Hand-over after the visit to the city canteen service

The city runs staff restaurants and museum cafés, and is short of people at the door. It is tendering for a restaurant waiter robot in its greeter form: a standing figure with hands folded that rolls up to guests, greets them aloud, turns its head and shows the way with its arms. With the sister cities in the frame contract we expect 150 a year.

- It stands 1500 mm tall and weighs under 50 kg. With arms down it parks in the existing recess at the host desk, 560 mm wide and 520 mm deep, and turns round in a 700 mm aisle.
- It follows the magnetic strip already laid (30 mm wide, with 125 kHz tags) at 0.5 m/s or more, and stops within 0.5 m.
- Access ramps are 1:12. It must climb them, and stay put on them if power fails.
- It works an 8-hour shift on one charge at 60 W average, from the city's 48 V lithium chargers (54.6 V).
- The head turns at least 80 degrees each way, and the arms lift at least 50 degrees forward. Guests will hang things on a hand; allow 0.3 kg. An arm that meets somebody must yield at 40 N or less at the hand.
- It should stay upright under a 40 N push at shoulder height.
- One emergency stop within staff's reach ends all driven motion.
- The caretaker, who has hex keys and no training, must reach battery, fuse and controls without taking the body apart.
- It works indoors and dry.

The tender caps the price at 10,000 dollars, so our works cost has to stay under 6,000.

We are a small robot builder working in sheet metal and plastics. Nobody here lays up glass fibre, and any tool has to pay for itself at this volume.

**Design reasoning**

**What the ramp and the recess ask**

I estimate 40 kg, and perhaps 45 once every piece is counted. I use 45 kg for climbing and 40 kg for tipping, the worse case each time.

- Ramp: 45 × 9.81 × sin 4.8° = 37 N.
- Pulling away on it at 0.6 m/s²: 37 + 27 = 64 N, or 2.4 N m at each 150 mm wheel.
- Recess: 560 mm less 13 mm of steering room a side leaves 534 mm, which the shoulders take up.

**Where the wheels go**

| Choice | Option | Result |
|---|---|---|
| Driven wheels | amidships, casters at the corners | hem sweeps a radius of about 280 mm: chosen |
| | 150 mm further back | the front corners sweep about 395 mm; the aisle allows 350 |
| Their mounting | rigid | at the foot of a 1:12 ramp they hang 6.7 mm clear and lose grip |
| | sprung arms | 11 mm down and 7 mm up: chosen |
| Arms | shoulder and elbow driven | a second 0.78 kg gearmotor at the elbow adds 1.7 N m, too much for the shoulder |
| | shoulder only | chosen |

**Keeping grip**

Each gearmotor hangs in a 4 mm S355 swing arm. The spring gives 0.74 N/mm × 46 mm = 34 N. Through the levers of 164 and 94 mm this puts 59 N on the wheel, and the drive's own weight adds about 35 N. Standing on the ramp then needs friction of 37/188 = 0.2, and pulling away on it 64/188 = 0.34. The pivot lies only 32 mm above the floor, so thrust changes wheel load by 32/94, a third of itself.

The geared brushless motors give 6.5 N m at 75 rpm, against the 2.4 needed. Speed is π × 0.15 × 75/60 = 0.59 m/s. Each 0.06 N m brake becomes 2.4 N m through the 40:1 gearhead. Together they hold 64 N against the ramp's 37.

**Staying upright inside a narrow hem**

Four swivel casters stand as far out as they can turn inside the hem. Running forward, the front pair touches 143 mm ahead of the axle. Fixed guard wheels, 2 mm off the floor, extend that to 188 mm ahead and 196 mm behind. Sideways, on the casters alone and with these turned inward, 392 × 105/1148 = 36 N would tip the robot. Four more guard wheels therefore stand 175 mm out at the sides, between casters and hem. Their plates have round ends, as the skirt's drawn-in hem must pass them on its way down. The robot leans 2 degrees before they carry it and the drive wheel on the pushed side hangs at its stop. With the mass centre an estimated 0.55 m up, this costs 20 mm and leaves 392 × 155/1148 = 53 N. At the foot or crest of a ramp guard wheels may touch, and roll.

**Arms that lift, hold and give way**

With the arm lifted 60 degrees, 0.3 kg in the palm is 0.48 m out: 1.4 N m. The arm's estimated 1.33 kg, taken halfway to the wrist, adds 2.5. That is 3.9 N m against 5 rated.

A self-locking 60:1 worm holds the arm without power, but would also press on against a guest. A slip clutch set to 8 N m therefore sits behind it. An arm coming down with its load presses (8 + 3.9)/0.383 = 31 N at the wrist. The encoder sits on the arm's side of the clutch, so a slip loses no position.

The shaft runs in two 6804 bearings 24 mm apart. Arm and load put about 16 × 88/24 = 59 N on the outer one, which is light duty. A pin in a slot ends the travel.

**A neck with a way through**

The eyes' leads pass up a hollow aluminium shaft with a 16 mm bore, so the motor stands beside it and drives through 4:1 spur gears. Bringing the head to 60 degrees/s in 0.2 s takes about 0.1 N m; the drive is rated at 0.8.

**The frame inside**

A 6 mm base plate carries a tower of four 20 mm square tubes, leaning in at 7 degrees. On it stands a 60 mm tube, whose width the looms decide: a 40 N push stresses it by little more than 1 MPa.

**Shells without glass fibre**

The cost cap decides the processes by size. Skirt and torso are too large to mould at 150 a year, so they are vacuum-formed. For a head half, the waist band or the bezel, I estimate 85 to 95 dollars moulded, tool included, and 140 to 245 sintered; this is still to be confirmed. Small sculpted pieces need no tool when sintered.

| Pieces | Material | Process | What it asks of the shape |
|---|---|---|---|
| Skirt and torso halves, collar | ABS | vacuum forming, trimming | halves lean in 3.5° from their side seams |
| Head halves, waist band, bezel, shoulder caps, arm sleeves | ABS | injection moulding | 2.5 mm walls on most, drafted bosses |
| Hands, elbows, ear pieces, chest panel | PA12 | sintering | hollow palms and elbows |
| Visor | acrylic | forming | an even dome |
| Rings, ribs, arm plugs | ABS plate, 10 mm | routing | flat outlines |
| Base, tower, shoulder bar, neck plate, brackets | S235 | laser, folding, sawing, welding | open bends |
| Swing arms | S355 | laser, folding | 8 mm bend radius |
| Hubs, housings, neck shaft, neck gear | aluminium 6061 | turning, hobbing | round blanks |
| Pivot blocks | aluminium 6061 | milling | both bushes in one reamed bore |
| Shoulder shafts | 11SMnPb30 | turning | both journals in one chucking |
| Neck pinion | brass | turning, hobbing | 20 teeth |
| Trays, head frames, sensor bracket | aluminium 5052 | laser, folding | 2 mm sheet |

Both shoulders share their metal pieces, and one upper-arm tool serves left and right.

**Bought units and wiring**

I buy the motors, drivers, casters, encoders, guide bar, tag reader, rangers, touch screen and 48 V, 12 Ah pack. The latching stop button on the back is in series with the coils of both relays. Pressing it cuts the wheel drivers and steppers, and the wheel brakes close.

Wheel-motor and battery leads stay below the waist. Three looms climb through the tower and the 60 mm tube to the shoulders, screen, speaker, stop button and head. The skirt's sensors have their own loom, with one plug at the controller.

**Building it and opening it again**

1. Casters, pivot blocks and drives go on the base plate, the drives from below.
2. Tower, battery tray and electronics follow, then the skirt is lowered over them.
3. The upper frame follows with its shoulder and neck drives.
4. Torso halves, arms, collar and head come next.
5. The battery slides in last, through the back.

A hatch of 170 × 520 mm, closed by six M4 screws, opens on the pack, the fuse and every unit on the tray; the converter lies behind the controller board. A wheel drive drops out downward with the skirt still on.

**Check against the brief**

| Target | Verdict |
|---|---|
| 1500 mm tall | met: 1500 as drawn |
| Recess 560 × 520 | met: 534 × about 496, hatch door included |
| 700 mm aisle | met: about 560 mm circle, arms down |
| Under 50 kg | 40 to 45 kg estimated; to be weighed |
| Strip and tags | magnetic guide bar and 125 kHz reader fitted; tracking to be tested |
| 0.5 m/s | met: 0.59 |
| Stop in 0.5 m | 0.59²/(2 × 0.6) = 0.29 m, plus sensing time; to be tested |
| Ramp 1:12, climb and hold | met by calculation: 6.5 N m against 2.4, brakes 64 N against 37, friction 0.34 where dry rubber gives about 0.6 |
| 8 h at 60 W, 48 V chargers | 576 Wh/60 W = 9.6 h when new; below 83% of that capacity the pack must be replaced. The draw is to be tested. The pack takes 54.6 V; the city must say which plug its chargers have |
| Head 80°, arms 50° | met: 90° and 60° |
| 0.3 kg on a hand | met: 3.9 of 5 N m |
| Yields at 40 N | missed: 31 N at the wrist along the arm's swing, but rigid sideways and against its end stops; clutch setting to be tested |
| 40 N push | met by calculation sideways: 53 N, on the guard wheels; from behind, 44 N, or just 40 N after backing, hangs on the estimated mass centre; to be tested from each side |
| Emergency stop | met: the button, 1.0 m up on the back, cuts all five drives |
| Caretaker's access | met: six hex screws open the hatch on all three |
| Indoors, dry | met; nothing is sealed against water |
| Greets aloud | 3 W speaker fitted; loudness to be measured |
| 6,000 dollars | not costed, which must be done before release; formed shells, moulded middling pieces and shared arm pieces serve it |

Against a push, the robot has least in hand from behind, with both arms up and loaded. It leans 4 degrees before both drive wheels hang at their stops, which costs 39 mm and leaves (392 × 0.149 − 2 × 3.9)/1.148 = 44 N. After backing, the front casters point forward and carry it at 173 mm, short of the guard wheels, which leaves just 40 N. Both sums take the mass centre to lie over the axle; its true place must be worked out before release. Sideways, the spring of the drive wheel on the pushed side even helps it to lean, until that wheel's arm meets its lower rubber stop. The 53 N are for a steady push; whether the side guard wheels also catch a sudden one, a test must show.

The main weak spot is the hand, as an arm gives way only along its swing. Each hand must sit on a sprung wrist that yields in every direction below 40 N yet carries 0.3 kg; its spring, its travel and its seat in the forearm have still to be worked out. The controller must keep the wheels still while an arm is up, so that the base never drives a raised arm into a guest.

Two more points stay open with the city. The right hand lies over the left, so the left arm can rise only after the right; will that do? And a square 10 mm sill meets the front guard wheels first, later those at the sides, and may stop the robot, which is to be tested; any such sill on its routes may need a ramp.

The model that follows doesn't have the sprung wrists yet; release waits for them, for the costing, for the mass centre's true place, for a 40 N push from each side and for a measurement of the force at the hand.

design.py (build123d, millimetres) builds the pieces and their assembly, and ends with product, the parts list, where each made piece names the folder of its shop programs. Part 1 of 4:

FILE: design.py
"""Restaurant waiter robot, greeter version. Millimetres; z up, the robot faces -y, its left is +x."""

import functools
import math
from bisect import bisect
from itertools import accumulate

from build123d import *


# ---------------------------------------------------------------- sizes of the skin
# Rows: height, half width, depth in front, depth behind, fullness of the section (2 is an ellipse).
SKIRT = [(0, 216, 197, 206, 2.8), (25, 246, 226, 235, 2.8), (42, 256, 236, 245, 2.8), (76, 259, 238, 247, 2.8), (200, 250, 231, 238, 2.7),
         (320, 235, 219, 223, 2.6), (450, 214, 200, 202, 2.6), (600, 186, 173, 171, 2.5), (750, 151, 143, 135, 2.5), (884, 112, 108, 97, 2.5),
         (910, 103, 100, 89, 2.5)]
TORSO = [(892, 103, 99, 85, 2.5), (918, 105, 101, 87, 2.5), (960, 114, 107, 91, 2.5), (1020, 135, 120, 96, 2.6), (1080, 155, 134, 100, 2.6),
         (1145, 165, 137, 104, 2.6), (1190, 157, 124, 100, 2.6), (1220, 133, 102, 89, 2.4), (1241, 94, 76, 71, 2.2), (1256, 62, 58, 57, 2),
         (1282, 46, 46, 46, 2)]
FRONT, BACK = -1, 1
LEFT, RIGHT = SIDES = 1, -1
SKIRT_WALL, TORSO_WALL, WALL, PRINT_WALL = 3.7, 3.1, 2.5, 2
HEM_Z, SKIRT_TOP, TORSO_FOOT, BAND_TOP, TORSO_TOP, TORSO_SIDE = 25, 884, 910, 918, 1254, 156
DRAFT, DRAFT_FADE = 3.5, 35  # the halves lean in from a seam down each side
BOND, SEAM = 0.15, 0.08  # glue line or play at a trimmed edge; half the skirt's glued seam

PORT_Z, PORT_PITCH, PORT_D, PORT_HOLE, SENSOR_D = 286, 120, 26, 21, 18
PANEL_BARREL, PANEL_HOLE, PANEL_NOTCH = 22, 22.5, 3.2  # 22 mm panel mount with its key notch, to IEC 60947-5-1
BAND = [(878, 116, 110, 100), (911, 115, 108, 98), (916, 113, 106, 96), (BAND_TOP, 109, 102, 92)]
BAND_WALL, BAND_PORT_X, BAND_PORT_Z = 3, 38, 898
BAND_RIB, PLATE_PLAY, TORSO_PLAY, BODY_LEAD = (1.4, 2.2), 0.5, 1, (34, -88, 10)  # ribs; play at the waist plate and the torso; a lead's hole

SHIELD = [(0, 1216), (60, 1214), (100, 1203), (121, 1178), (127, 1135), (117, 1078), (88, 1031), (48, 1000), (0, 987)]
SHIELD_HIGH, SHIELD_FLOOR = 3.8, 2
PANEL_W, PANEL_H, PANEL_R, PANEL_Z, PANEL_HIGH, PANEL_BEAD = 144, 129, 26, 1126, 6, (6, 1.5)  # the bead round it: wide, high
SPEAKER_Y, SPEAKER_SQ, SPEAKER_HOLES, SPEAKER_MOUTH, SOUND_GAP = 126, 66, 54, 56, 2
LEG_X, LEG_Z, LEG_D, LEG_END = 45, {FRONT: (1078, 1176), BACK: (1066, 1182)}, 14, 51  # where the torso's halves meet the frame
SCREEN_Z, SCREEN_BODY, SCREEN_FACE, SCREEN_PAD, SPACER_L = 1124, (165, 100, 26), (194, 132, 5), (210, 154), 55  # 7 inch
PEG, PEG_RING = (10.6, 56), (8, 2, 60)  # the chest panel's pegs (across, tip) and their O-rings (bore, cord, place)
SCREEN_Y = LEG_END + SPACER_L + TORSO_WALL
STOP_Z, SWITCH_X, SWITCH_Z = 1005, 28, 745
HATCH_Z, HATCH, HATCH_PAD, DOOR, DOOR_T = 420, (170, 520), (224, 586), (206, 566), 3
DOOR_SCREWS = [(x, y) for x in (94, -94) for y in (250, 0, -250)]
FORMER_T, HEM_RING_DEEP, HEM_SCREW_DEEP, RIB_W, RIB_Z, TORSO_RIB_Z = 10, 46, 35, 16, (90, 800), (928, 1080)  # stiffeners bonded into the shells

HEAD = [(20, 1271), (58, 1283), (86, 1305), (108, 1335), (120, 1368), (121, 1402), (106, 1442), (80, 1472), (44, 1493), (0, 1500)]
VISOR = [(0, 1454), (35, 1452), (65, 1447), (90, 1438), (101, 1427), (104, 1413), (99, 1393), (85, 1370), (63, 1351), (35, 1339), (0, 1335)]
VISOR_T, VISOR_Z, VISOR_BACK = 2.3, (1328, 1462), 46  # the visor's edges lie behind the window
HEAD_NECK_D, HEAD_FRAME_Y, HEAD_BOSSES, HEAD_TIE_Z = 50, 32, [(36, 1314), (30, 1473)], 1468
HEAD_LAP, LAP_PLAY = 2.5, 0.2
EAR_X, EAR_Z, EAR_D, EAR_CAP_D, EAR_HIGH, EAR_CAP_HIGH, EAR_HOLE = 114, 1392, 78, 54, 9, 19, 30
COLLAR = [(62, TORSO_TOP), (108, 1298), (130, 1348)]
COLLAR_WALL, COLLAR_BORE, COLLAR_RIM_Z, COLLAR_TILT, KEYHOLE_D = 2.4, 56, 1307, 11, 7
COLLAR_POSTS, COLLAR_GAP = [(0, -38.5), (0, 38.5)], 1.5

SHOULDER_Z = 1148
CAP_D, CAP_X, CAP_DOME, CAP_TIP, CAP_TAPER, CAP_CROWN = 105, TORSO_SIDE + 1.5, 232, 267, 1.4, 68
SLEEVE_D, SLEEVE_END = 86, 53
ARM_X, UPPER_ARM, ARM_LEAN, ARM_D, ELBOW_D = 208, 222, 21, 79, 58
ARM_START, ARM_STRAIGHT, ARM_SCREW_PITCH, ARM_KEYHOLE = 30, 62, 34, 9  # the arm's top lies inside the cap
WRIST, CUFF_D, CUFF, FOREARM_D, WRIST_D = Vector(68, -188, 814), 70, (-15, 38), 68, 52
ARM_RIB, RIB_DRAFT, ARM_TONGUE, KEY_PLAY, WRIST_L = 2, 0.6, (30, 10, 12), 0.1, 14  # ribs and a tongue clock the arm's pieces to each other
PALM = [(14, 24), (36, 38), (108, 42)]  # along the hand, half width
PALM_T, FINGER_T, FINGERS = 26, 16, (58, 64, 60, 50)
# Each hand: its slant below level, its tilt toward the front, how far its back stands before the wrist, the curl of its fingers.
HAND_POSE = {LEFT: (27, -4, 3, 11), RIGHT: (59, 7, 28, 48)}

# ---------------------------------------------------------------- sizes of the chassis
BASE_Z, BASE_T, BASE_DEEP = 69, 6, 22
DECK_Z = BASE_Z + BASE_T
WHEEL_X, WHEEL_D, WHEEL_W, RIM_D = 190, 150, 36, 124
AXLE_Z = WHEEL_D / 2
MOTOR_X, MOTOR_SQ, MOTOR_RISE, MOTOR_PCD, MOTOR_BOSS, MOTOR_LONG, BRAKE_D, BRAKE_L = WHEEL_X - 30, 80, 15, 94, 34, 108, 48, 25  # gearmotor of frame 80
AXLE_D, AXLE_SHOULDER, AXLE_END, KEY_W, KEY_L, KEY_Z = 10, 6, 30, 3, 20, 18  # key to DIN 6885
HUB_WEB, HUB_BOSS_D, HUB_RECESS_D, HUB_HOLES = 31, 28, 112, (74, 25)
# The pivot hangs low under the base, so that a wheel's thrust changes its load by only a third of that thrust.
SWING_T, SWING_R, SWING_INNER_X, SWING_HALF, BAY_PLAY = 4, 8, MOTOR_X - 46, 12, 9
PIVOT_Y, PIVOT_Z, PIVOT_D, PIVOT_THREAD_HOLE, BUSH = -94, 32, 10, 8.4, (13, 10, 16, 1.5)  # flanged bush to ISO 2795: outside, length, flange
BLOCK_W, BLOCK_L, BLOCK_SCREWS, BLOCK_DOWELS, BLOCK_TAPPED, BUSH_CHAMFER = 22, 42.2, 14, 32, (12, 15), 0.4
BLOCK_H = BASE_Z - PIVOT_Z + BLOCK_W / 2
# Long, soft springs put about 95 N on each drive wheel, and still 70 N at full droop; the casters keep the other 250 N.
# The drivers ramp at 0.6 m/s2, a third of what lifts the front casters; the brakes stop it in about 0.1 m and hold it on a ramp of 1:12.
SPRING_X, SPRING_Y, TAB_Z, TAB_W, TAB_SLOT = MOTOR_X - 25, 70, 60, 38, (22, 10.5)
SPRING_D, SPRING_WIRE, SPRING_COILS, SPRING_FITTED, SPRING_FREE = 28, 1.8, 8, 54, 100
POST_D, POST_L, BUFFER_D, BUMP_L, DROOP_L, POST_WASHER_T = 8, 90, 18, 40, 10, 2
BRIDGE_W, BRIDGE_T, BRIDGE_Y, BRIDGE_SCREWS, POST_THREAD = 40, 5, (56, 102, 134), [(11, 124), (-11, 124)], 6
# Swivel casters stand as far out as they can turn inside the hem. Fixed guard wheels at the hem itself ride just clear of the floor, against tipping.
CASTER_X, CASTER_Y, CASTER_D, CASTER_TRAIL, CASTER_HOLES, CASTER_T = 120, (166, -158), 50, 15, 40, 2.5
TIP_X, TIP_Y, TIP_CLEAR = 50, (196, -188), 2
SIDE_TIP_X, SIDE_TIP_Y = 175, (142, -136)  # against a push from the side; between the casters' plates and the hem's screws
GUIDE_Y, GUIDE, READER_Y, READER, BRACKET_W, BRACKET_Y, BRACKET_DROP = -142, (140, 20, 23), -84, (70, 60, 15), 100, (-154, -52), 20
BRACKET_SCREWS = [(x, y) for x in (59, -59) for y in (-124, -64)]
GUIDE_SCREW_X, READER_SCREW_X, LEAD_Y, LEAD_HOLE = 34, 27, -70, 22

TUBE, TUBE_WALL, TUBE_R, TOWER_X, TOWER_Y, TOWER_LEAN = 20, 1.5, 2, 70, 135, 7
FOOT, FOOT_SCREWS_X, FOOT_SCREWS_Y, BAR_T = (194, 40), (42, 88), 143, 4
TOWER_Z, WAIST_Z = DECK_Z + BAR_T, 864
WAIST, WAIST_T, WAIST_PCD, LOOM_HOLE = (196, 158, 62), 6, 140, 50
WAIST_RING_Z = WAIST_Z + (WAIST_T - FORMER_T) / 2
SHELF_Z, SHELF_SCREW_X, BAR_W = 150, 14, 20
BATTERY, BATTERY_Y, PAD_T, SHEET_T, STRAP_Y, STRAP_W = (100, 250, 150), 50, 5, 2, 150, 25  # 48 V, 12 Ah
TRAY_V, TRAY_W, TRAY_BARS, TRAY_SCREW_U = (255, 596), 166, (298, 586), 10
# Units on the tray, which all face the hatch: where (across, up), size, the two fixing holes from its middle.
DRIVER, CONVERTER = ((-50, 320), (61, 96, 28), (0, 54)), ((0, 520), (74, 74, 32), (43, 0))
RELAY, TERMINALS, FUSE = ((-62, 422), (36, 44, 42), (0, 28)), ((0, 422), (60, 26, 20), (36, 0)), ((0, 350), (18, 46, 18), (0, 29))
BOARD, BOARD_V, BOARD_T, BOARD_CORNER, BOARD_POST = (160, 110), CONVERTER[0][1], 1.6, 3, 40
BOARD_HOLES = [(x, y) for x in (75, 0, -75) for y in (50, -50)]
# The controller's keyed sockets, one for each loom; no two have the same size.
PLUGS = {"steppers": (-38, 44), "torso": (28, 44), "stop": (60, 44), "relays": (-57, -44), "supply": (-38, -44), "battery": (-18, -44),
         "wheels": (22, -45), "brakes": (50, -45), "floor": (26, -35), "skirt": (58, -25)}

# ---------------------------------------------------------------- sizes of the upper frame and its drives
SPINE, SPINE_WALL, SPINE_R, FRAME_T, YOKE_Z, YOKE_X, YOKE_W, YOKE_LIP_X, FLAP_W = 60, 2, 4, 4, 1095, 76, 80, 106, 120
NECK_Z, NECK_SCREWS = 1195, (2 * YOKE_X + 32, 50)
NEMA_SQ, NEMA_HOLES, NEMA_PILOT, NEMA_SHAFT, GEARHEAD_PCD, NECK_MOTOR_L = 42, 31, 22, 5, 28, 40  # NEMA 17
WORM_BOX, WORM_OFFSET, SHOULDER_MOTOR_L = (64, 50, 44), 20, 48
SHOULDER_BEARING, NECK_BEARING, BEARING_W = (20, 32), (25, 37), 7  # 6804 and 6805
SEAT_FIT, JOURNAL_FIT, SLIDE_FIT = 0.01, 0.02, 0.04  # bearing seats K7; journals f6, which slide in with retaining compound
DOWEL, DOWEL_HOLE, DOWEL_SLIP, DOWEL_DEEP, DOWEL_IN = (4, 10), 3.97, 4.1, (7, 8), 6.5  # deep: reamed, drilled
SET_FLAT_W, NECK_TAPPED, SENSOR_TAPPED = 8, (10, 13), (8, 10)
HOUSING_D, HOUSING_L, HOUSING_FLANGE, HOUSING_PCD, HOUSING_CHAMBER = 46, 71, (72, 6.5), 58, (35, 40)
CLUTCH_D, CLUTCH_AT, CLUTCH_DOG, CLUTCH_SET_AT = 30, (4, 31), (18, 6, 5), 12
SHOULDER_RANGE, STOP_AT, STOP_SLOT = 60, 55.5, (10, 12.5)
STOP_PIN, STOP_PIN_HOLE, STOP_PIN_SEAT, STOP_PIN_FOOT, STOP_PIN_PILOT = (8, 28), 8.03, 8.2, 5, (7.8, 0.8)
SHAFT_START, SHAFT_COLLAR_D, SHAFT_FLANGE, ARM_PCD, ARM_BRACKET_T = CLUTCH_AT[1] + 0.5, 22, (50, 81, 89), 36, 5  # flange: across, from, to
NECK_HOUSING, NECK_PCD, NECK_BORE, NECK_TOP_D, NECK_SHAFT_Z = (56, 42), 47, 16, 30, (1171, 1278)
SHOULDER_ENCODER, NECK_ENCODER, ENCODER_T = (SHAFT_COLLAR_D, HOUSING_D, 39), (NECK_TOP_D - SLIDE_FIT, NECK_HOUSING[0], NECK_PCD), 6  # bore, outside, screws apart
MODULE, GEAR_TEETH, PINION_TEETH, BACKLASH, GEAR_Z, GEAR_W, GEAR_HUB_D, PINION_HUB_D = 1, 80, 20, 0.1, 1182, 8, 44, 15
NECK_RANGE, NECK_STOP_R = 90, 31
NECK_MOTOR_X = MODULE * (GEAR_TEETH + PINION_TEETH) / 2
HEAD_HUB, HEAD_FLANGE, HEAD_PCD, HEAD_SET_Z = (42, 1254), (64, 1278, 1286), 48, 1264
EYE_X, EYE_Z, EYE_BOARD, EYE_HOLES, EYE_POST, EYE_PLUG_X = 38, 1400, (48, 44), 34, 25, -19
NECK_LEADS, NECK_LEAD_HOLE = [(50, 33), (-50, -33)], 10

CLEAR = {3: 3.4, 4: 4.5, 5: 5.5, 6: 6.6, 8: 8.5}  # clearance holes to ISO 273
CLINCH_HOLE, STANDOFF_D, PILLAR_TAPPED = 5.4, 4.2, 9
LOW, HIGH = (Align.CENTER, Align.CENTER, Align.MIN), (Align.CENTER, Align.CENTER, Align.MAX)

# ---------------------------------------------------------------- sculpted surfaces
def sizes_at(rows, z):
    """The sizes of a row at any height, on curves that pass through the rows and never overshoot them."""
    k = min(max(bisect([row[0] for row in rows], z) - 1, 0), len(rows) - 2)

    def rate(i, c):
        return (rows[i + 1][c] - rows[i][c]) / (rows[i + 1][0] - rows[i][0])

    def slope(i, c):
        p, q = rate(max(i - 1, 0), c), rate(min(i, len(rows) - 2), c)
        return 2 * p * q / (p + q) if p * q > 0 else 0

    a, b = rows[k], rows[k + 1]
    h = b[0] - a[0]
    t = (z - a[0]) / h
    return [(1 + 2 * t) * (1 - t) ** 2 * a[c] + t * (1 - t) ** 2 * h * slope(k, c) + t * t * (3 - 2 * t) * b[c] + t * t * (t - 1) * h * slope(k + 1, c)
            for c in range(1, len(a))]


def on_section(half, deep, n, turn):
    """x and depth on half a section, from turn 0 at +x to pi at -x; beyond these it runs on straight."""
    c, s = math.cos(turn), math.sin(turn)
    if s < 0:
        return math.copysign(half, c), deep * s
    r = (abs(c) ** n + s ** n) ** (-1 / n)
    return half * r * c, deep * r * s


def on_skin(rows, side, z, turn, depth=0.0):
    """The point that lies depth under the outside of a shell's half, and the way out there."""
    def plain(z, turn):
        half, front, back, n = sizes_at(rows, z)
        x, y = on_section(half, back if side == BACK else front, n, turn)
        return Vector(x, side * y, z)

    point = plain(z, turn)
    out = (plain(z, turn + 0.001) - plain(z, turn - 0.001)).cross(plain(z + 0.1, turn) - plain(z - 0.1, turn)).normalized() * side
    lean = math.tan(math.radians(DRAFT)) * DRAFT_FADE * (1 - math.exp(-side * point.Y / DRAFT_FADE))
    return point - out * (depth + lean), out


def seat(rows, side, x, z, depth=0.0):
    """A plane on a shell at x and z, with its z pointing out and its x level."""
    half, _, _, n = sizes_at(rows, z)
    point, out = on_skin(rows, side, z, math.atan2((1 - abs(x / half) ** n) ** (1 / n), x / half), depth)
    return Plane(point, x_dir=Vector(0, 0, 1).cross(out), z_dir=out)


def section_heights(rows, step=34):
    """Heights for a loft's sections: even along the outline, closer where it turns."""
    fine = [rows[0][0] + (rows[-1][0] - rows[0][0]) * k / 600 for k in range(601)]
    widths = [sizes_at(rows, z)[0] for z in fine]
    slants = [math.atan2(b - a, fine[1] - fine[0]) for a, b in zip(widths, widths[1:])]
    run = [0, *accumulate((fine[1] - fine[0]) / math.cos(s) + 90 * abs(s - t) for s, t in zip(slants, [slants[0], *slants]))]
    count = round(run[-1] / step)
    return [fine[0], *(fine[bisect(run, run[-1] * k / count)] for k in range(1, count)), fine[-1]]


@functools.cache
def half_body(name, side, depth):
    """The solid inside one half of the skirt or torso, depth under its outside; it runs past the seam and both ends."""
    rows, wires = {"skirt": SKIRT, "torso": TORSO}[name], []
    heights = section_heights(rows)
    for z in heights:
        past = 14 / sizes_at(rows, z)[2 if side == BACK else 1]
        points = [on_skin(rows, side, z, -past + (math.pi + 2 * past) * k / 20, depth)[0] for k in range(21)]
        if z in (heights[0], heights[-1]):
            points = [Vector(p.X, p.Y, points[10].Z) for p in points]
        wires.append(Wire([Edge.make_spline(points, parameters=list(range(21))), Edge.make_line(points[-1], points[0])]))
    return Solid.make_loft(wires)


def block(x0, x1, y0, y1, z0, z1):
    return Solid.make_box(abs(x1 - x0), abs(y1 - y0), abs(z1 - z0), Plane((min(x0, x1), min(y0, y1), min(z0, z1))))


def rod(plane, d, z0, z1):
    """A cylinder along a plane's z."""
    return Solid.make_cylinder(d / 2, abs(z1 - z0), plane.offset(min(z0, z1)))


def level_outline(rows, z, depth, at_z=0):
    """The closed outline of both halves, depth under the outside at height z, laid level at at_z."""
    points = [on_skin(rows, side, z, math.pi * (k if side == BACK else 16 - k) / 16, depth)[0] for side in (BACK, FRONT) for k in range(17)]
    arcs = [Edge.make_spline([(p.X, p.Y * (0 < k < 16), at_z) for k, p in enumerate(half)]) for half in (points[:17], points[17:])]
    return Face(Wire(arcs))


def oval(z, half, front, back, n=2.5):
    """A closed smooth section at height z."""
    points = [(x, y * way, z) for way, deep in ((1, back), (-1, front)) for k in range(14) for x, y in [on_section(half * way, deep, n, math.pi * k / 14)]]
    return Wire([Edge.make_spline(points[7:] + points[:7], periodic=True, parameters=list(range(29)))])


def front_view(half_outline, inset=0.0):
    """A face on the plane y = 0 within an outline that is given for +x and is the same for -x."""
    points = half_outline + [(-x, z) for x, z in half_outline[-2:0:-1]]
    ways = [(Vector(*b) - Vector(*a)).normalized() for a, b in zip([points[-1], *points], [*points[1:], points[0]])]
    return Face(Wire([Edge.make_spline([(x + inset * way.Y, 0, z - inset * way.X) for (x, z), way in zip(points, ways)], periodic=True)]))


def toward(face, side, start=0, end=300):
    """The prism of a face on y = 0, from start to end on that side."""
    return Solid.extrude(face.moved(Location((0, side * start, 0))), (0, side * (end - start), 0))


def window(w, h, r, z):
    """A rounded rectangle on the plane y = 0."""
    face = Face.make_rect(w, h, Plane.XZ.shift_origin((0, 0, z)))
    return face.fillet_2d(r, face.vertices())


def revolved(points, depth=0.0):
    """A solid about z within a smooth outline of (radius, height) that ends on the axis, depth under it."""
    line = Edge.make_spline([(r, 0, z) for r, z in points] + [(-r, 0, z) for r, z in points[-2::-1]])
    spots = [line @ (k / 32) + Vector(-(line % (k / 32)).Z, 0, (line % (k / 32)).X) * depth for k in range(17)]
    spots[-1] = Vector(0, 0, spots[-1].Z)
    foot = Vector(0, 0, spots[0].Z)
    rim = Wire([Edge.make_spline(spots, tangents=[line % 0, (-1, 0, 0)]), Edge.make_line(spots[-1], foot), Edge.make_line(foot, spots[0])])
    return Solid.revolve(Face(rim), 360, Axis.Z).rotate(Axis.Z, 90)


def grid(w, h):
    return [(x * w / 2, y * h / 2) for x in (1, -1) for y in (1, -1)]


def pair(apart):
    return [(0, way * apart / 2) for way in (1, -1)]


def circle_of(d, count, first=0):
    return [(d / 2 * math.cos(a), d / 2 * math.sin(a)) for a in (math.radians(first + 360 * k / count) for k in range(count))]


def at(plane, x=0, y=0, z=0):
    """A plane moved in its own directions."""
    return Plane(plane.from_local_coords((x, y, z)), x_dir=plane.x_dir, z_dir=plane.z_dir)


def facing(side, x, y, z):
    """An upright plane that looks to the front or back, with its y up."""
    return Plane((x, y, z), x_dir=(-side, 0, 0), z_dir=(0, side, 0))


def radial(z, angle=0, r=0):
    """A plane that points away from the z axis, at that height and angle."""
    way = Vector(math.cos(math.radians(angle)), math.sin(math.radians(angle)), 0)
    return Plane(Vector(0, 0, z) + way * r, x_dir=(0, 0, 1), z_dir=way)


def cone(plane, d0, z0, z1, draft):
    """A round post along a plane's z: d0 across at z0, widening toward z1 by the draft."""
    d1 = d0 + 2 * (z1 - z0) * math.tan(math.radians(draft))
    return Solid.make_cone(d0 / 2, d1 / 2, z1 - z0, plane.offset(z0))


def plinth(plane, w, h, depth=0.0, slope=25, high=80):
    """A flat pad that is formed out of a shell, depth under its outside."""
    less = depth * (1 - math.sin(math.radians(slope))) / math.cos(math.radians(slope))
    spread = high * math.tan(math.radians(slope))
    with BuildPart() as pad:
        with BuildSketch(plane.offset(-depth - high)):
            RectangleRounded(w - 2 * less + 2 * spread, h - 2 * less + 2 * spread, 20 - less + spread)
        extrude(amount=high, taper=slope)
        fillet(pad.faces().sort_by(Axis(plane.origin, plane.z_dir))[-1].edges(), 8 - depth)
    return pad.part


def legs(side):
    """Where one half of the torso is screwed to the frame."""
    return [facing(side, x, side * LEG_END, z) for x in (LEG_X, -LEG_X) for z in LEG_Z[side]]


def band_port(x):
    half, front, _ = sizes_at(BAND, BAND_PORT_Z)
    y = front * (1 - abs(x / half) ** 2.5) ** 0.4
    out = Vector(math.copysign(abs(x / half) ** 1.5 / half, x), -(y / front) ** 1.5 / front, 0)
    return Plane((x, -y, BAND_PORT_Z), x_dir=Vector(0, 0, 1).cross(out), z_dir=out)


PORTS = [seat(SKIRT, FRONT, x, PORT_Z) for x in (-PORT_PITCH, 0, PORT_PITCH)]
BAND_PORTS = [band_port(x) for x in (-BAND_PORT_X, BAND_PORT_X)]
STOP_SEAT, SWITCH_SEAT, SOCKET_SEAT = seat(TORSO, BACK, 0, STOP_Z), seat(SKIRT, BACK, -SWITCH_X, SWITCH_Z), seat(SKIRT, BACK, SWITCH_X, SWITCH_Z)
SPEAKER_SEAT, SPEAKER_WINDOW = facing(FRONT, 0, -SPEAKER_Y, PANEL_Z), (SPEAKER_SQ + 4, SPEAKER_SQ + 4, 8, PANEL_Z)
HATCH_SEAT, SCREEN_SEAT = seat(SKIRT, BACK, 0, HATCH_Z, -4), facing(BACK, 0, SCREEN_Y, SCREEN_Z)
HATCH_WINDOW, SCREEN_WINDOW = (*HATCH, 12, HATCH_SEAT.origin.Z), (SCREEN_BODY[0] + 2, SCREEN_BODY[1] + 2, 4, SCREEN_Z)
HEM_SCREWS = [(p.X, p.Y) for side in (FRONT, BACK) for turn in (32, 90, 148) for p in on_skin(SKIRT, side, DECK_Z, math.radians(turn), HEM_SCREW_DEEP)[:1]]


# ---------------------------------------------------------------- skirt and torso
def skirt_body(side, depth):
    body = half_body("skirt", side, depth)
    return body + plinth(HATCH_SEAT, *HATCH_PAD, depth) if side == BACK else body


def torso_body(side, depth):
    body = half_body("torso", side, depth)
    return body + plinth(SCREEN_SEAT, *SCREEN_PAD, depth, slope=15, high=45) if side == BACK else body


def key_notch(plane):
    return at(plane, 0, PANEL_HOLE / 2)


def panel_hole(plane):
    return [rod(plane, PANEL_HOLE, -12, 8), rod(key_notch(plane), PANEL_NOTCH, -12, 8)]


def make_skirt_front():
    with BuildPart() as shell:
        add(skirt_body(FRONT, 0) & block(-300, 300, -SEAM, -300, HEM_Z, SKIRT_TOP))
        add(skirt_body(FRONT, SKIRT_WALL), mode=Mode.SUBTRACT)
        add([rod(port, PORT_HOLE, -12, 8) for port in PORTS], mode=Mode.SUBTRACT)
    return shell.part


def make_skirt_back():
    with BuildPart() as shell:
        add(skirt_body(BACK, 0) & block(-300, 300, SEAM, 300, HEM_Z, SKIRT_TOP))
        add(skirt_body(BACK, SKIRT_WALL), mode=Mode.SUBTRACT)
        add(toward(window(*HATCH_WINDOW), BACK), mode=Mode.SUBTRACT)
        add(panel_hole(SWITCH_SEAT) + panel_hole(SOCKET_SEAT), mode=Mode.SUBTRACT)
        add([rod(at(HATCH_SEAT, x, y), CLEAR[4], -8, 2) for x, y in DOOR_SCREWS], mode=Mode.SUBTRACT)
    return shell.part


def make_hem_ring():
    """Bonded into the skirt: it ties the halves together and lies on the base plate"""
    with BuildPart() as ring:
        extrude(level_outline(SKIRT, DECK_Z + FORMER_T / 2, SKIRT_WALL + BOND), FORMER_T, dir=(0, 0, 1))
        extrude(level_outline(SKIRT, DECK_Z, HEM_RING_DEEP), FORMER_T, dir=(0, 0, 1), mode=Mode.SUBTRACT)
        with Locations(HEM_SCREWS):
            Hole(7 / 2)
        with Locations([(side * WHEEL_X, 0) for side in SIDES]):
            add(case(WHEEL_W + 8, WHEEL_D + 16, 0, FORMER_T, 5), mode=Mode.SUBTRACT)
    return ring.part


def seam_rib(rows, wall, low, high):
    heights = [low + (high - low) * k / 20 for k in range(21)]
    deep = wall + BOND + FORMER_T / 2 * math.tan(math.radians(DRAFT))
    with BuildPart() as rib:
        with BuildSketch():
            with BuildLine():
                outer, inner = (Spline([(p.X, p.Z) for z in heights for p in on_skin(rows, BACK, z, 0, depth)[:1]]) for depth in (deep, deep + RIB_W))
                Line(outer @ 0, inner @ 0)
                Line(outer @ 1, inner @ 1)
            make_face()
        extrude(amount=FORMER_T, dir=(0, 0, 1))
    return rib.part


def make_seam_rib():
    """Backs the skirt's seam from inside"""
    return seam_rib(SKIRT, SKIRT_WALL, *RIB_Z)


def make_torso_rib():
    """Bonded into the torso's back along its edge; the front laps over it"""
    return seam_rib(TORSO, TORSO_WALL, *TORSO_RIB_Z)


def make_hatch_backing():
    """Bonded behind the battery hatch; it holds the door's inserts"""
    with BuildPart() as frame:
        with BuildSketch():
            RectangleRounded(*DOOR, 14)
            RectangleRounded(HATCH[0] + 2, HATCH[1] + 14, 12, mode=Mode.SUBTRACT)
        extrude(amount=FORMER_T)
        with Locations(DOOR_SCREWS):
            Hole(5 / 2)
    return frame.part


def make_hatch_door():
    """Smoked acrylic; behind it lie the battery and all the electrics"""
    with BuildPart() as door:
        with BuildSketch():
            RectangleRounded(*DOOR, 14)
            with Locations(DOOR_SCREWS):
                Circle(CLEAR[4] / 2, mode=Mode.SUBTRACT)
        extrude(amount=DOOR_T)
    return door.part


# The shell's edge runs out thin under each shoulder cap, where it carries nothing; it is sanded blunt before painting
def make_torso_front():
    with BuildPart() as shell:
        add(torso_body(FRONT, 0) & block(-TORSO_SIDE, TORSO_SIDE, -BOND, -300, TORSO_FOOT, TORSO_TOP - COLLAR_GAP))
        add(torso_body(FRONT, TORSO_WALL), mode=Mode.SUBTRACT)
        add([rod(leg, LEG_D + 4, 0, 120) for leg in legs(FRONT)] + [toward(window(*SPEAKER_WINDOW), FRONT)], mode=Mode.SUBTRACT)
    return shell.part


def make_torso_back():
    with BuildPart() as shell:
        add(torso_body(BACK, 0) & block(-TORSO_SIDE, TORSO_SIDE, BOND, 300, TORSO_FOOT, TORSO_TOP - COLLAR_GAP))
        add(torso_body(BACK, TORSO_WALL), mode=Mode.SUBTRACT)
        add(toward(window(*SCREEN_WINDOW), BACK), mode=Mode.SUBTRACT)
        add(panel_hole(STOP_SEAT) + [rod(leg, CLEAR[4], 0, 120) for leg in legs(BACK)], mode=Mode.SUBTRACT)
    return shell.part


def make_waist_ring():
    """Bonded into the top of the skirt; it slides over the waist plate, and so centres skirt and band on the frame"""
    with BuildPart() as ring:
        extrude(level_outline(SKIRT, WAIST_RING_Z + FORMER_T + 1, SKIRT_WALL + BOND), FORMER_T, dir=(0, 0, 1))
        add(case(WAIST[0] + 2 * PLATE_PLAY, WAIST[1] + 2 * PLATE_PLAY, 0, FORMER_T, WAIST[2] + PLATE_PLAY), mode=Mode.SUBTRACT)
        with Locations([(side * BODY_LEAD[0], BODY_LEAD[1]) for side in SIDES]):
            Hole(BODY_LEAD[2] / 2)
    return ring.part


def band_rib(side, turn):
    """Runs down the inside of the band, to stand on the skirt's top edge."""
    point, out = on_skin(TORSO, side, BAND_TOP, math.radians(turn), -2 * TORSO_PLAY)
    place = Plane((point.X, point.Y, 0), x_dir=(out.X, out.Y, 0), z_dir=(0, 0, 1)).location
    ends = zip((SKIRT_TOP + BOND, BAND_TOP), (0.5, 0), BAND_RIB)
    return Solid.make_loft([Wire.make_polygon([(x, -w / 2, z), (x, w / 2, z), (20, w / 2, z), (20, -w / 2, z)]) for z, x, w in ends], ruled=True).moved(place)


def band_bodies():
    """The band's outside, and the room in it."""
    low, knee, roof = BAND[0][0], BAND[1][0], BAND_TOP - BAND_WALL
    rooms = [(SKIRT, low, -BOND, low), (SKIRT, SKIRT_TOP, -BOND, SKIRT_TOP), (SKIRT, SKIRT_TOP, 0.5, knee), (SKIRT, SKIRT_TOP, 3, roof),
             (TORSO, BAND_TOP, -TORSO_PLAY - 0.2, roof + 0.2), (TORSO, BAND_TOP, -TORSO_PLAY, BAND_TOP)]
    room = Solid.make_loft([level_outline(*room).outer_wire() for room in rooms], ruled=True)
    return Solid.make_loft([oval(*row) for row in BAND], ruled=True), room - [band_rib(side, turn) for side in (FRONT, BACK) for turn in (30, 90, 150)]


def make_waist_band():
    """A ring on the skirt's top edge that carries the body sensors. The torso's foot stands 8 deep in it, free to rise or sink by 3."""
    outside, room = band_bodies()
    with BuildPart() as band:
        add(outside)
        add([room, *(rod(port, PORT_HOLE, -8, 5) for port in BAND_PORTS)], mode=Mode.SUBTRACT)
    return band.part


def panel_outline(more):
    """The prism of the chest panel's outline, so much larger all round."""
    return toward(window(PANEL_W + 2 * more, PANEL_H + 2 * more, PANEL_R + more, PANEL_Z), FRONT, 20)


def bezel_bodies():
    """The chest bezel's face with its recess; its legs and the speaker's seat; the wells from the front; the inserts' holes from behind."""
    rim = Solid.make_loft([front_view(SHIELD, inset).outer_wire().moved(Location((0, -y, 0))) for inset, y in ((-1.5, 50), (2, 160))])
    recess = Solid.make_loft([window(PANEL_W + 2 * more, PANEL_H + 2 * more, PANEL_R + more, PANEL_Z).outer_wire().moved(Location((0, -y, 0)))
                              for more, y in ((SOUND_GAP - 0.5, 100), (SOUND_GAP + 0.5, 160))])
    face = (half_body("torso", FRONT, -SHIELD_HIGH) & rim) - (recess - half_body("torso", FRONT, -SHIELD_FLOOR))
    ears = [at(SPEAKER_SEAT, x, y) for x, y in grid(SPEAKER_HOLES, SPEAKER_HOLES)]
    posts = [cone(leg, LEG_D, 0, 110, 1) for leg in legs(FRONT)] + [cone(ear, 8, 0, 20, 1) for ear in ears] + [cone(SPEAKER_SEAT, SPEAKER_MOUTH + 4, 0, 20, 1)]
    wells = [cone(leg, LEG_D - 4.4, 3, 120, 1) + rod(leg, CLEAR[4], 0, 4) for leg in legs(FRONT)] + [cone(SPEAKER_SEAT, SPEAKER_MOUTH, 0, 20, 1)]
    return face, [post & half_body("torso", FRONT, -SHIELD_FLOOR / 2) for post in posts], wells, [rod(ear, 4, 0, 7) for ear in ears]


def make_chest_bezel():
    """The shield round the chest panel. Its legs pass the shell and are screwed to the frame; the speaker sounds through its floor."""
    face, posts, wells, bores = bezel_bodies()
    with BuildPart() as bezel:
        add(face - half_body("torso", FRONT, -BOND))
        add(posts)
        add(wells + bores, mode=Mode.SUBTRACT)
    return bezel.part


def make_chest_panel():
    """A beaded cover over the speaker and the bezel's screws. It stands clear on four pegs with O-rings, and the voice leaves by the gap round it."""
    (d, tip), (bore, cord, middle) = PEG, PEG_RING
    groove, near, far = bore + 0.3, middle - 0.7 * cord, middle + 0.7 * cord
    peg = turned([(0, tip), (d - 2, tip), (d, tip + 1), (d, near), (groove, near), (groove, far), (d, far), (d, 110), (0, 110)])
    with BuildPart() as panel:
        add(half_body("torso", FRONT, -PANEL_HIGH - PANEL_BEAD[1]) & panel_outline(0))
        add(half_body("torso", FRONT, -SHIELD_FLOOR - SOUND_GAP), mode=Mode.SUBTRACT)
        add(panel_outline(-PANEL_BEAD[0]) - half_body("torso", FRONT, -PANEL_HIGH), mode=Mode.SUBTRACT)
        for leg in legs(FRONT):
            add((rod(leg, d + 6, tip, 110) & half_body("torso", FRONT, 0.5 - PANEL_HIGH)) - half_body("torso", FRONT, -SHIELD_FLOOR - BOND))
            add(peg.moved(leg.location) & half_body("torso", FRONT, 1 - PANEL_HIGH))
    return panel.part


# ---------------------------------------------------------------- head
@functools.cache
def head_body(depth):
    return revolved(HEAD, depth)


def ear_plane(side):
    return Plane((side * EAR_X, 0, EAR_Z), x_dir=(0, 1, 0), z_dir=(side, 0, 0))


def head_bosses(side):
    return [facing(side, way * x, side * HEAD_FRAME_Y, z) for x, z in HEAD_BOSSES for way in SIDES]


def helmet(side, depth):
    """Half the head as a solid, depth under its outside, with a drafted flat at each ear; it runs past the seam."""
    x, lean = EAR_X - depth, math.tan(math.radians(1))
    corners = [(way * (x - lean * y), side * y, 1200) for way, y in ((1, -3 - depth), (1, 150), (-1, 150), (-1, -3 - depth))]
    return head_body(depth) & Solid.extrude(Face(Wire.make_polygon(corners)), (0, 0, 400))


def head_openings():
    """The neck's hole and the two in which the ear rings are caught."""
    return [rod(Plane.XY, HEAD_NECK_D, HEAD[0][1] - 5, HEAD[1][1])] + [rod(ear_plane(side), EAR_HOLE, -6, 2) for side in SIDES]


def visor_window():
    """A cone from the middle of the head through the visor's outline."""
    middle, outline, ways = Vector(0, 0, EAR_Z), front_view(VISOR).outer_wire(), []
    for k in range(44):
        p = outline @ (k / 44)
        r = sizes_at([(z, r) for r, z in HEAD], p.Z)[0]
        ways.append((Vector(p.X, -math.sqrt(r * r - p.X ** 2), p.Z) - middle) / math.sqrt(r * r - p.X ** 2))
    return Solid.make_loft([Wire([Edge.make_spline([middle + way * y for way in ways], periodic=True, parameters=list(range(45)))]) for y in (30, 135)])


def head_posts(side):
    """The bosses in one half of the head, and their holes: for inserts in front, screw wells behind."""
    posts = [cone(boss, 9 if side == FRONT else 13, 0, 70, 0.7) & head_body(WALL / 2) for boss in head_bosses(side)]
    if side == FRONT:
        return posts, [(rod(boss, 5, -1, 7) + cone(boss, 5, 7, 70, -0.6)) & head_body(WALL - 0.3) for boss in head_bosses(side)]
    return posts, [cone(boss, 9, WALL, 80, 0.7) + rod(boss, CLEAR[4], 0, 3) for boss in head_bosses(side)]


def head_rim(depth, long):
    """The prism of the head's seam, depth under its outside, so far into the back half."""
    half = helmet(FRONT, depth) & block(-200, 200, 0, -200, 1200, 1600)
    return toward(half.faces().filter_by(Plane.XZ)[0], BACK, 0, long)


def head_lap(side):
    """The lip on the front half's rim, or the rebate for it in the back half's."""
    if side == FRONT:
        return (head_rim((WALL + LAP_PLAY) / 2, HEAD_LAP) - head_rim(WALL, HEAD_LAP) - head_openings()).solids()
    return [head_rim((WALL - LAP_PLAY) / 2, HEAD_LAP + LAP_PLAY)]


def head_half(side):
    posts, holes = head_posts(side)
    with BuildPart() as shell:
        add(helmet(side, 0) & block(-200, 200, 0, side * 200, 1200, 1600))
        add(helmet(side, WALL), mode=Mode.SUBTRACT)
        add(posts)
        add(holes + head_openings() + [visor_window()] * (side == FRONT), mode=Mode.SUBTRACT)
        add(head_lap(side), mode=Mode.ADD if side == FRONT else Mode.SUBTRACT)
    return shell.part


def make_head_front():
    return head_half(FRONT)


def make_head_back():
    return head_half(BACK)


def make_visor():
    """A formed strip of smoked acrylic, bonded behind the head's window."""
    with BuildPart() as visor:
        add(head_body(WALL + BOND) & block(-200, 200, -VISOR_BACK, -200, *VISOR_Z))
        add(head_body(WALL + BOND + VISOR_T), mode=Mode.SUBTRACT)
    return visor.part


def make_ear_ring():
    """Its grooved neck is bonded into the face, and takes the edge of the back half."""
    with BuildPart() as ring:
        Cylinder(EAR_D / 2, EAR_HIGH, align=LOW)
        fillet(ring.edges().sort_by(Axis.Z)[-1], EAR_HIGH - 2)
        Cylinder(EAR_HOLE / 2 - 0.2, WALL + 0.8, align=HIGH)
        with Locations((0, 0, -WALL - 0.8)):
            Cylinder(EAR_HOLE / 2 + 4, 2, align=HIGH)
        with Locations((0, 0, 3)):
            Cylinder(EAR_CAP_D / 2 + 0.2, EAR_HIGH, align=LOW, mode=Mode.SUBTRACT)
        Hole(EAR_HOLE / 2 - 3)
    return ring.part


def make_ear_cap():
    r, rim, top = EAR_CAP_D / 2, EAR_HIGH - 3, EAR_CAP_HIGH - 3
    with BuildPart() as cap:
        with BuildSketch(Plane.XZ):
            with BuildLine():
                Polyline((r - WALL, rim - 1), (r - WALL, 0), (r, 0), (r, rim))
                TangentArc((0, top), (r, rim), tangent=(1, 0))
                Line((0, top), (0, top - WALL))
                TangentArc((0, top - WALL), (r - WALL, rim - 1), tangent=(1, 0))
            make_face()
        revolve(axis=Axis.Z)
    return cap.part


COLLAR_RIM = Plane.XY.offset(COLLAR_RIM_Z).rotated((COLLAR_TILT, 0, 0))
COLLAR_FLOOR = COLLAR_RIM.to_local_coords(Vector(0, 0, TORSO_TOP))
COLLAR_SEATS = [Plane(COLLAR_RIM.location.inverse() * Pos(x, y, TORSO_TOP)) for x, y in COLLAR_POSTS]
COLLAR_KEYHOLE = Plane(COLLAR_RIM.location.inverse() * radial(HEAD_SET_Z, 90, 72).location)


def bowl(depth):
    """The collar's flare as a solid, depth under its outside, in the frame of its slanted rim."""
    flare = Edge.make_three_point_arc(*((r, 0, z) for r, z in COLLAR))
    with BuildPart() as body:
        with BuildSketch(Plane.XZ):
            with Locations((flare.arc_center.X, flare.arc_center.Z)):
                Circle(flare.radius - depth)
            with Locations((0, TORSO_TOP + depth)):
                Rectangle(200, COLLAR[-1][1] - TORSO_TOP, align=Align.MIN, mode=Mode.INTERSECT)
        revolve(axis=Axis.Z)
        fillet(body.edges().filter_by(GeomType.CIRCLE).sort_by(Axis.Z)[0], 8 - depth)
    return body.part.moved(COLLAR_RIM.location.inverse())


def make_collar():
    """A flared stand-up collar, higher behind; a key reaches the head's set screw through the hole at its back."""
    with BuildPart() as collar:
        add(bowl(0) - bowl(COLLAR_WALL))
        split(bisect_by=Plane.XY, keep=Keep.BOTTOM)
        with Locations(COLLAR_FLOOR):
            Hole(COLLAR_BORE / 2)
        add([rod(COLLAR_KEYHOLE, KEYHOLE_D, -12, 12)] + [rod(post, CLEAR[4], -1, 4) for post in COLLAR_SEATS], mode=Mode.SUBTRACT)
    return collar.part


def make_scarf():
    """Wound round the collar in folds, knotted on the left breast, with two tails."""
    folds = [(76, 1256), (86, 1261), (89, 1270), (100, 1277), (103, 1287), (113, 1295), (116, 1305), (123, 1314), (127, 1326)]

    def tail(*stations):
        way = Vector(stations[-1][0]) - Vector(stations[0][0])
        return Solid.make_loft([Wire([Edge.make_ellipse(w, t, Plane(p, x_dir=way.cross(Vector(0.2, -0.7, 0.7)), z_dir=way))]) for p, w, t in stations])

    with BuildPart() as scarf:
        with BuildSketch(Plane.XZ):
            with BuildLine():
                Spline(*folds)
                Polyline(folds[-1], (40, folds[-1][1]), (40, folds[0][1]), folds[0])
            make_face()
        revolve(axis=Axis.Z)
        split(bisect_by=Plane.XY.offset(1295).rotated((-8, -11, 0)), keep=Keep.BOTTOM)
        add(tail(((-72, -52, 1272), 8, 4), ((-42, -82, 1259), 21, 10), ((6, -99, 1248), 29, 13), ((56, -106, 1233), 16, 10)))
        add(tail(((82, -46, 1274), 8, 4), ((72, -74, 1257), 21, 10), ((60, -104, 1235), 14, 10)))
        with Locations((58, -113, 1231)):
            Sphere(18)
        add(tail(((56, -117, 1229), 10, 7), ((62, -130, 1210), 31, 7), ((70, -139, 1192), 19, 5), ((75, -143, 1180), 4, 2)))
        add(tail(((62, -110, 1231), 10, 7), ((94, -96, 1227), 25, 7), ((124, -88, 1214), 19, 5), ((148, -80, 1200), 4, 2)))
        add(bowl(0).moved(COLLAR_RIM.location), mode=Mode.SUBTRACT)
    return scarf.part


# ---------------------------------------------------------------- arms
def forward(angle):
    """The way that hangs so many degrees forward of plumb."""
    return Vector(0, -math.sin(math.radians(angle)), -math.cos(math.radians(angle)))


def shoulder_plane(side, x, angle=ARM_LEAN):
    """On the shoulder's axis, z outward, x along the arm."""
    return Plane((side * x, 0, SHOULDER_Z), x_dir=forward(angle), z_dir=(side, 0, 0))


def upper_arm_plane(side):
    return Plane((side * ARM_X, 0, SHOULDER_Z), x_dir=(side, 0, 0), z_dir=forward(ARM_LEAN))


def forearm_plane(side):
    """At the elbow, z toward the wrist, x to the inside of the bend."""
    elbow = upper_arm_plane(side).offset(UPPER_ARM).origin
    way = (Vector(side * WRIST.X, WRIST.Y, WRIST.Z) - elbow).normalized()
    return Plane(elbow, x_dir=way * way.dot(forward(ARM_LEAN)) - forward(ARM_LEAN), z_dir=way)


def hand_plane(side):
    """On the back of the hand, x toward the fingers, z out of its back."""
    slant, tilt, proud, _ = HAND_POSE[side]
    along = Vector(-side * math.cos(math.radians(slant)), -math.tan(math.radians(tilt)), -math.sin(math.radians(slant)))
    return Plane((side * WRIST.X, WRIST.Y, WRIST.Z), x_dir=along, z_dir=along.cross(Vector(0, -1, 0)).cross(along)).offset(proud)


FOREARM = (WRIST - forearm_plane(LEFT).origin).length
ELBOW_BEND = forearm_plane(LEFT).z_dir.get_angle(forward(ARM_LEAN))
ELBOW_SWING = math.degrees(math.atan2(*tuple(upper_arm_plane(LEFT).to_local_coords(WRIST))[1::-1]))
WRIST_BORE, RIB_R, SLEEVE_L = WRIST_D - 2 * WALL, ARM_D / 2 - 2 * WALL, FOREARM - WRIST_L - CUFF[1]
ARM_SOCKET = Plane((0, 0, ARM_X - CAP_X), x_dir=(0, 0, 1), z_dir=(1, 0, 0))  # on the upper arm's axis, in the cap
ARM_SCREWS = [(way * ARM_SCREW_PITCH / 2, 0) for way in (1, -1)]


def barrel(depth):
    """The shoulder cap's barrel and dome as a solid, depth under its outside."""
    r, tip = CAP_D / 2 - depth, CAP_TIP - CAP_X - depth
    with BuildPart() as body:
        with BuildSketch(Plane.XZ):
            with BuildLine():
                crown = JernArc((0, tip), (1, 0), CAP_CROWN - depth, -36)
                corner = TangentArc(crown @ 1, (r - CAP_TAPER, CAP_DOME - CAP_X), tangent=crown % 1)
                Polyline(corner @ 1, (r, 0), (0, 0), (0, tip))
            make_face()
        revolve(axis=Axis.Z)
    return body.part.rotate(Axis.Z, 90)


def arm_hole():
    return cone(ARM_SOCKET, ARM_D + 0.3, ARM_START - 10, 90, 0.7)


def cap_body():
    """The barrel with the short sleeve from which the arm hangs."""
    return barrel(0) + cone(ARM_SOCKET, SLEEVE_D, ARM_START - 10, SLEEVE_END, -0.7)


def make_shoulder_cap():
    """A cup that slides over the arm's bracket; the arm, coming in from below, locks it there. A key reaches the arm's screws through its top."""
    with BuildPart() as cap:
        add(cap_body())
        add([barrel(WALL), arm_hole()], mode=Mode.SUBTRACT)
        add([rod(at(ARM_SOCKET, x, y), ARM_KEYHOLE, 0, -CAP_D) for x, y in ARM_SCREWS], mode=Mode.SUBTRACT)
    return cap.part


def make_arm_plug():
    """Bonded into the top of the upper arm; it holds the inserts for the arm's screws"""
    with BuildPart() as plug:
        Cylinder(ARM_D / 2 - WALL - 0.2, FORMER_T, align=LOW)
        with Locations(ARM_SCREWS):
            Hole(6 / 2)
        with Locations((0, RIB_R - 0.4)):
            Box(rib_width(FORMER_T, KEY_PLAY), ARM_D, FORMER_T, align=(Align.CENTER, Align.MIN, Align.MIN), mode=Mode.SUBTRACT)
    return plug.part


def upper_arm_body(depth):
    """A tapering sleeve that ends in a ball, as a solid, depth under its outside."""
    r, ball, lean = ARM_D / 2 - depth, ELBOW_D / 2 - depth, math.radians(5)
    knee = (ball * math.cos(lean), UPPER_ARM + ball * math.sin(lean))
    with BuildPart() as body:
        with BuildSketch(Plane.XZ):
            with BuildLine():
                Polyline((0, UPPER_ARM + ball), (0, ARM_START), (r, ARM_START), (r - 0.5, ARM_STRAIGHT))
                TangentArc((r - 0.5, ARM_STRAIGHT), knee, tangent=(-0.5, ARM_STRAIGHT - ARM_START))
                RadiusArc(knee, (0, UPPER_ARM + ball), -ball)
            make_face()
        revolve(axis=Axis.Z)
    return body.part


def arm_tongue(play=0.0):
    """The prism of the slot in the tip of the upper arm's ball."""
    (w, t, deep), tip = ARM_TONGUE, UPPER_ARM + ELBOW_D / 2
    return case(t - 2 * play, w - 2 * play, tip - deep, tip + 5, 2)


def ball_slots():
    """One slot lies as the left elbow's tongue does, and one as the right one's."""
    return arm_tongue().rotate(Axis.Z, ELBOW_SWING) + arm_tongue().rotate(Axis.Z, -ELBOW_SWING)


def rib_width(run, play=0.0):
    """An arm's rib, so far from its start."""
    return ARM_RIB + 2 * (run * math.tan(math.radians(RIB_DRAFT)) + play)


def wedge(*ends):
    """A rib or slit on the -x side, between two ends: (z, inner radius, width)."""
    return Solid.make_loft([Wire.make_polygon([(-r, -w / 2, z), (-r, w / 2, z), (-ARM_D, w / 2, z), (-ARM_D, -w / 2, z)]) for z, r, w in ends], ruled=True)


def upper_arm_room():
    """Inside the upper arm: the plug stops on four ribs, and a fifth, longer one enters its notch."""
    def rib(start, angle, run=130):
        return wedge((start, RIB_R, ARM_RIB), (start + run, RIB_R - 1.5, rib_width(run))).rotate(Axis.Z, angle)

    return upper_arm_body(WALL) - [rib(ARM_START, -90), *(rib(ARM_START + FORMER_T, angle) for angle in range(45, 360, 90))]


def make_upper_arm():
    with BuildPart() as arm:
        add(upper_arm_body(0))
        add(upper_arm_room(), mode=Mode.SUBTRACT)
        add(ball_slots(), mode=Mode.SUBTRACT)
    return arm.part


def make_elbow():
    """The forearm's square end: a socket with a tongue for the upper arm's ball, and a slit spigot for the sleeve."""
    upper, spigot = Rot(0, -ELBOW_BEND, 0) * Pos(0, 0, -UPPER_ARM), FOREARM_D - 2 * WALL - 0.3
    with BuildPart() as cuff:
        add(rod(Plane.XY, CUFF_D, *CUFF))
        fillet(cuff.edges().sort_by(Axis.Z)[0], 2)
        add(cone(Plane.XY, spigot, CUFF[1], CUFF[1] + 18, -1.3))
        add(upper_arm_body(-BOND).moved(upper), mode=Mode.SUBTRACT)
        room = rod(Plane.XY, CUFF_D - 2 * PRINT_WALL, 0, CUFF[1] - PRINT_WALL) + rod(Plane.XY, spigot - 2 * PRINT_WALL - 1, 0, 100)
        add(room - upper_arm_body(-BOND - PRINT_WALL).moved(upper), mode=Mode.SUBTRACT)
        add((arm_tongue(KEY_PLAY) & upper_arm_body(-BOND - PRINT_WALL / 2)).moved(upper))
        add(wedge(*((CUFF[1] + run, 10, rib_width(run, KEY_PLAY)) for run in (0, 20))), mode=Mode.SUBTRACT)
    return cuff.part


def forearm_body(depth):
    """A tapering sleeve as a solid, depth under its outside."""
    elbow, wrist, slope = Vector(FOREARM_D / 2 - depth, CUFF[1]), Vector(WRIST_D / 2 - depth, FOREARM - WRIST_L), Vector(-0.015, 1)
    with BuildPart() as body:
        with BuildSketch(Plane.XZ):
            with BuildLine():
                TangentArc(elbow, (elbow + wrist) / 2, tangent=slope)
                TangentArc(wrist, (elbow + wrist) / 2, tangent=-slope)
                Polyline(wrist, (0, wrist.Y), (0, elbow.Y), elbow)
            make_face()
        revolve(axis=Axis.Z)
    return body.part


def forearm_room():
    """Inside the forearm: one rib runs its length, and enters a slit in the elbow and one in the hand."""
    return forearm_body(WALL) - (wedge(*((CUFF[1] + run, 10, rib_width(run)) for run in (0, SLEEVE_L))) - forearm_body(1.5 * WALL))


def make_forearm():
    with BuildPart() as arm:
        add(forearm_body(0))
        add(forearm_room(), mode=Mode.SUBTRACT)
    return arm.part

def hand(side):
    """One rigid piece: a round wrist, a hollow, faceted palm, four bent fingers and a thumb, and a slit spigot with a collar for the forearm."""
    wrist = Plane(hand_plane(side).location.inverse() * forearm_plane(side).offset(FOREARM).location)
    knuckles, half = PALM[-1]

    def finger(start, length, width, thick, turn, spread=0):
        joint = start * Rot(0, 0, spread) * Rot(0, turn, 0)
        bone = Solid.make_box(length + 6, width, thick, Plane((-6, -width / 2, -thick / 2)))
        return bone.fillet(5, bone.edges()).moved(joint), joint * Pos(length - 3, 0, 0)

    with BuildPart() as part:
        with BuildSketch() as palm:
            Polygon(*[(u, -v) for u, v in PALM], *PALM[::-1], align=None)
        extrude(amount=-PALM_T)
        fillet(part.edges(), 4)
        add([Solid.make_sphere(WRIST_D / 2 - 1.5, wrist), rod(wrist, WRIST_BORE - 0.3, -38, -4), rod(wrist, WRIST_D, -WRIST_L, 3 - WRIST_L)])
        for k, length in enumerate(FINGERS):
            root = Pos(knuckles - 4, side * (k - 1.5) * (half - 2) / 2, -PALM_T / 2 - 1)
            first, middle = finger(root, length / 2, half / 2 - 3, FINGER_T, HAND_POSE[side][3])
            add([first, finger(middle, length / 2, half / 2 - 4, FINGER_T - 1, 14)[0]])
        first, middle = finger(Pos(34, -side * 22, -PALM_T / 2 - 3), 34, 19, FINGER_T, 2, -side * 24)
        add([first, finger(middle, 30, 17, FINGER_T - 1, 2, side * 20)[0]])
        with BuildSketch(Plane.XY.offset(-PRINT_WALL)):
            add(palm.sketch)
            offset(amount=-PRINT_WALL - 0.5, kind=Kind.INTERSECTION)
        extrude(amount=2 * PRINT_WALL - PALM_T, mode=Mode.SUBTRACT)
        add([Solid.make_sphere(WRIST_D / 2 - 1.5 - PRINT_WALL, wrist), rod(wrist, WRIST_BORE - 0.3 - 2 * PRINT_WALL, -39, -9)], mode=Mode.SUBTRACT)
        add(wedge(*((z, 10, rib_width(SLEEVE_L, KEY_PLAY)) for z in (-39, -WRIST_L))).moved(wrist.location), mode=Mode.SUBTRACT)
    return part.part


def make_left_hand():
    return hand(LEFT)


def make_right_hand():
    return hand(RIGHT)


# ---------------------------------------------------------------- bent sheet
def bent(plane, line, t, start, end, radius=None):
    """A strip t thick along a middle line of square corners, each bent at that inside radius, or at t; from start to end along the plane's z."""
    points, radius = [Vector(*p) for p in line], radius or t
    lefts = [Vector(a.Y - b.Y, b.X - a.X).normalized() for a, b in zip(points, points[1:])]
    shifts = [lefts[0], *(a + b for a, b in zip(lefts, lefts[1:])), lefts[-1]]
    face = Face(Wire.make_polygon([p + s * (t / 2) for p, s in zip(points, shifts)] + [p - s * (t / 2) for p, s in zip(points, shifts)][::-1]))
    for p, s, a, b in zip(points[1:], shifts[1:], lefts, lefts[1:]):
        inward = s * math.copysign(t / 2, a.cross(b).Z)
        for corner, r in ((p + inward, radius), (p - inward, radius + t)):
            face = face.fillet_2d(r, [face.vertices().sort_by_distance(corner)[0]])
    return Solid.extrude(face.moved(plane.offset(start).location), plane.z_dir * (end - start))


# ---------------------------------------------------------------- drives and suspension
MOTOR_SCREWS = [(x, y + MOTOR_RISE) for x, y in circle_of(MOTOR_PCD, 4, 45)]
SWING_OUT = MOTOR_X + SWING_T
BLOCK_X = (MOTOR_X + SWING_INNER_X) / 2
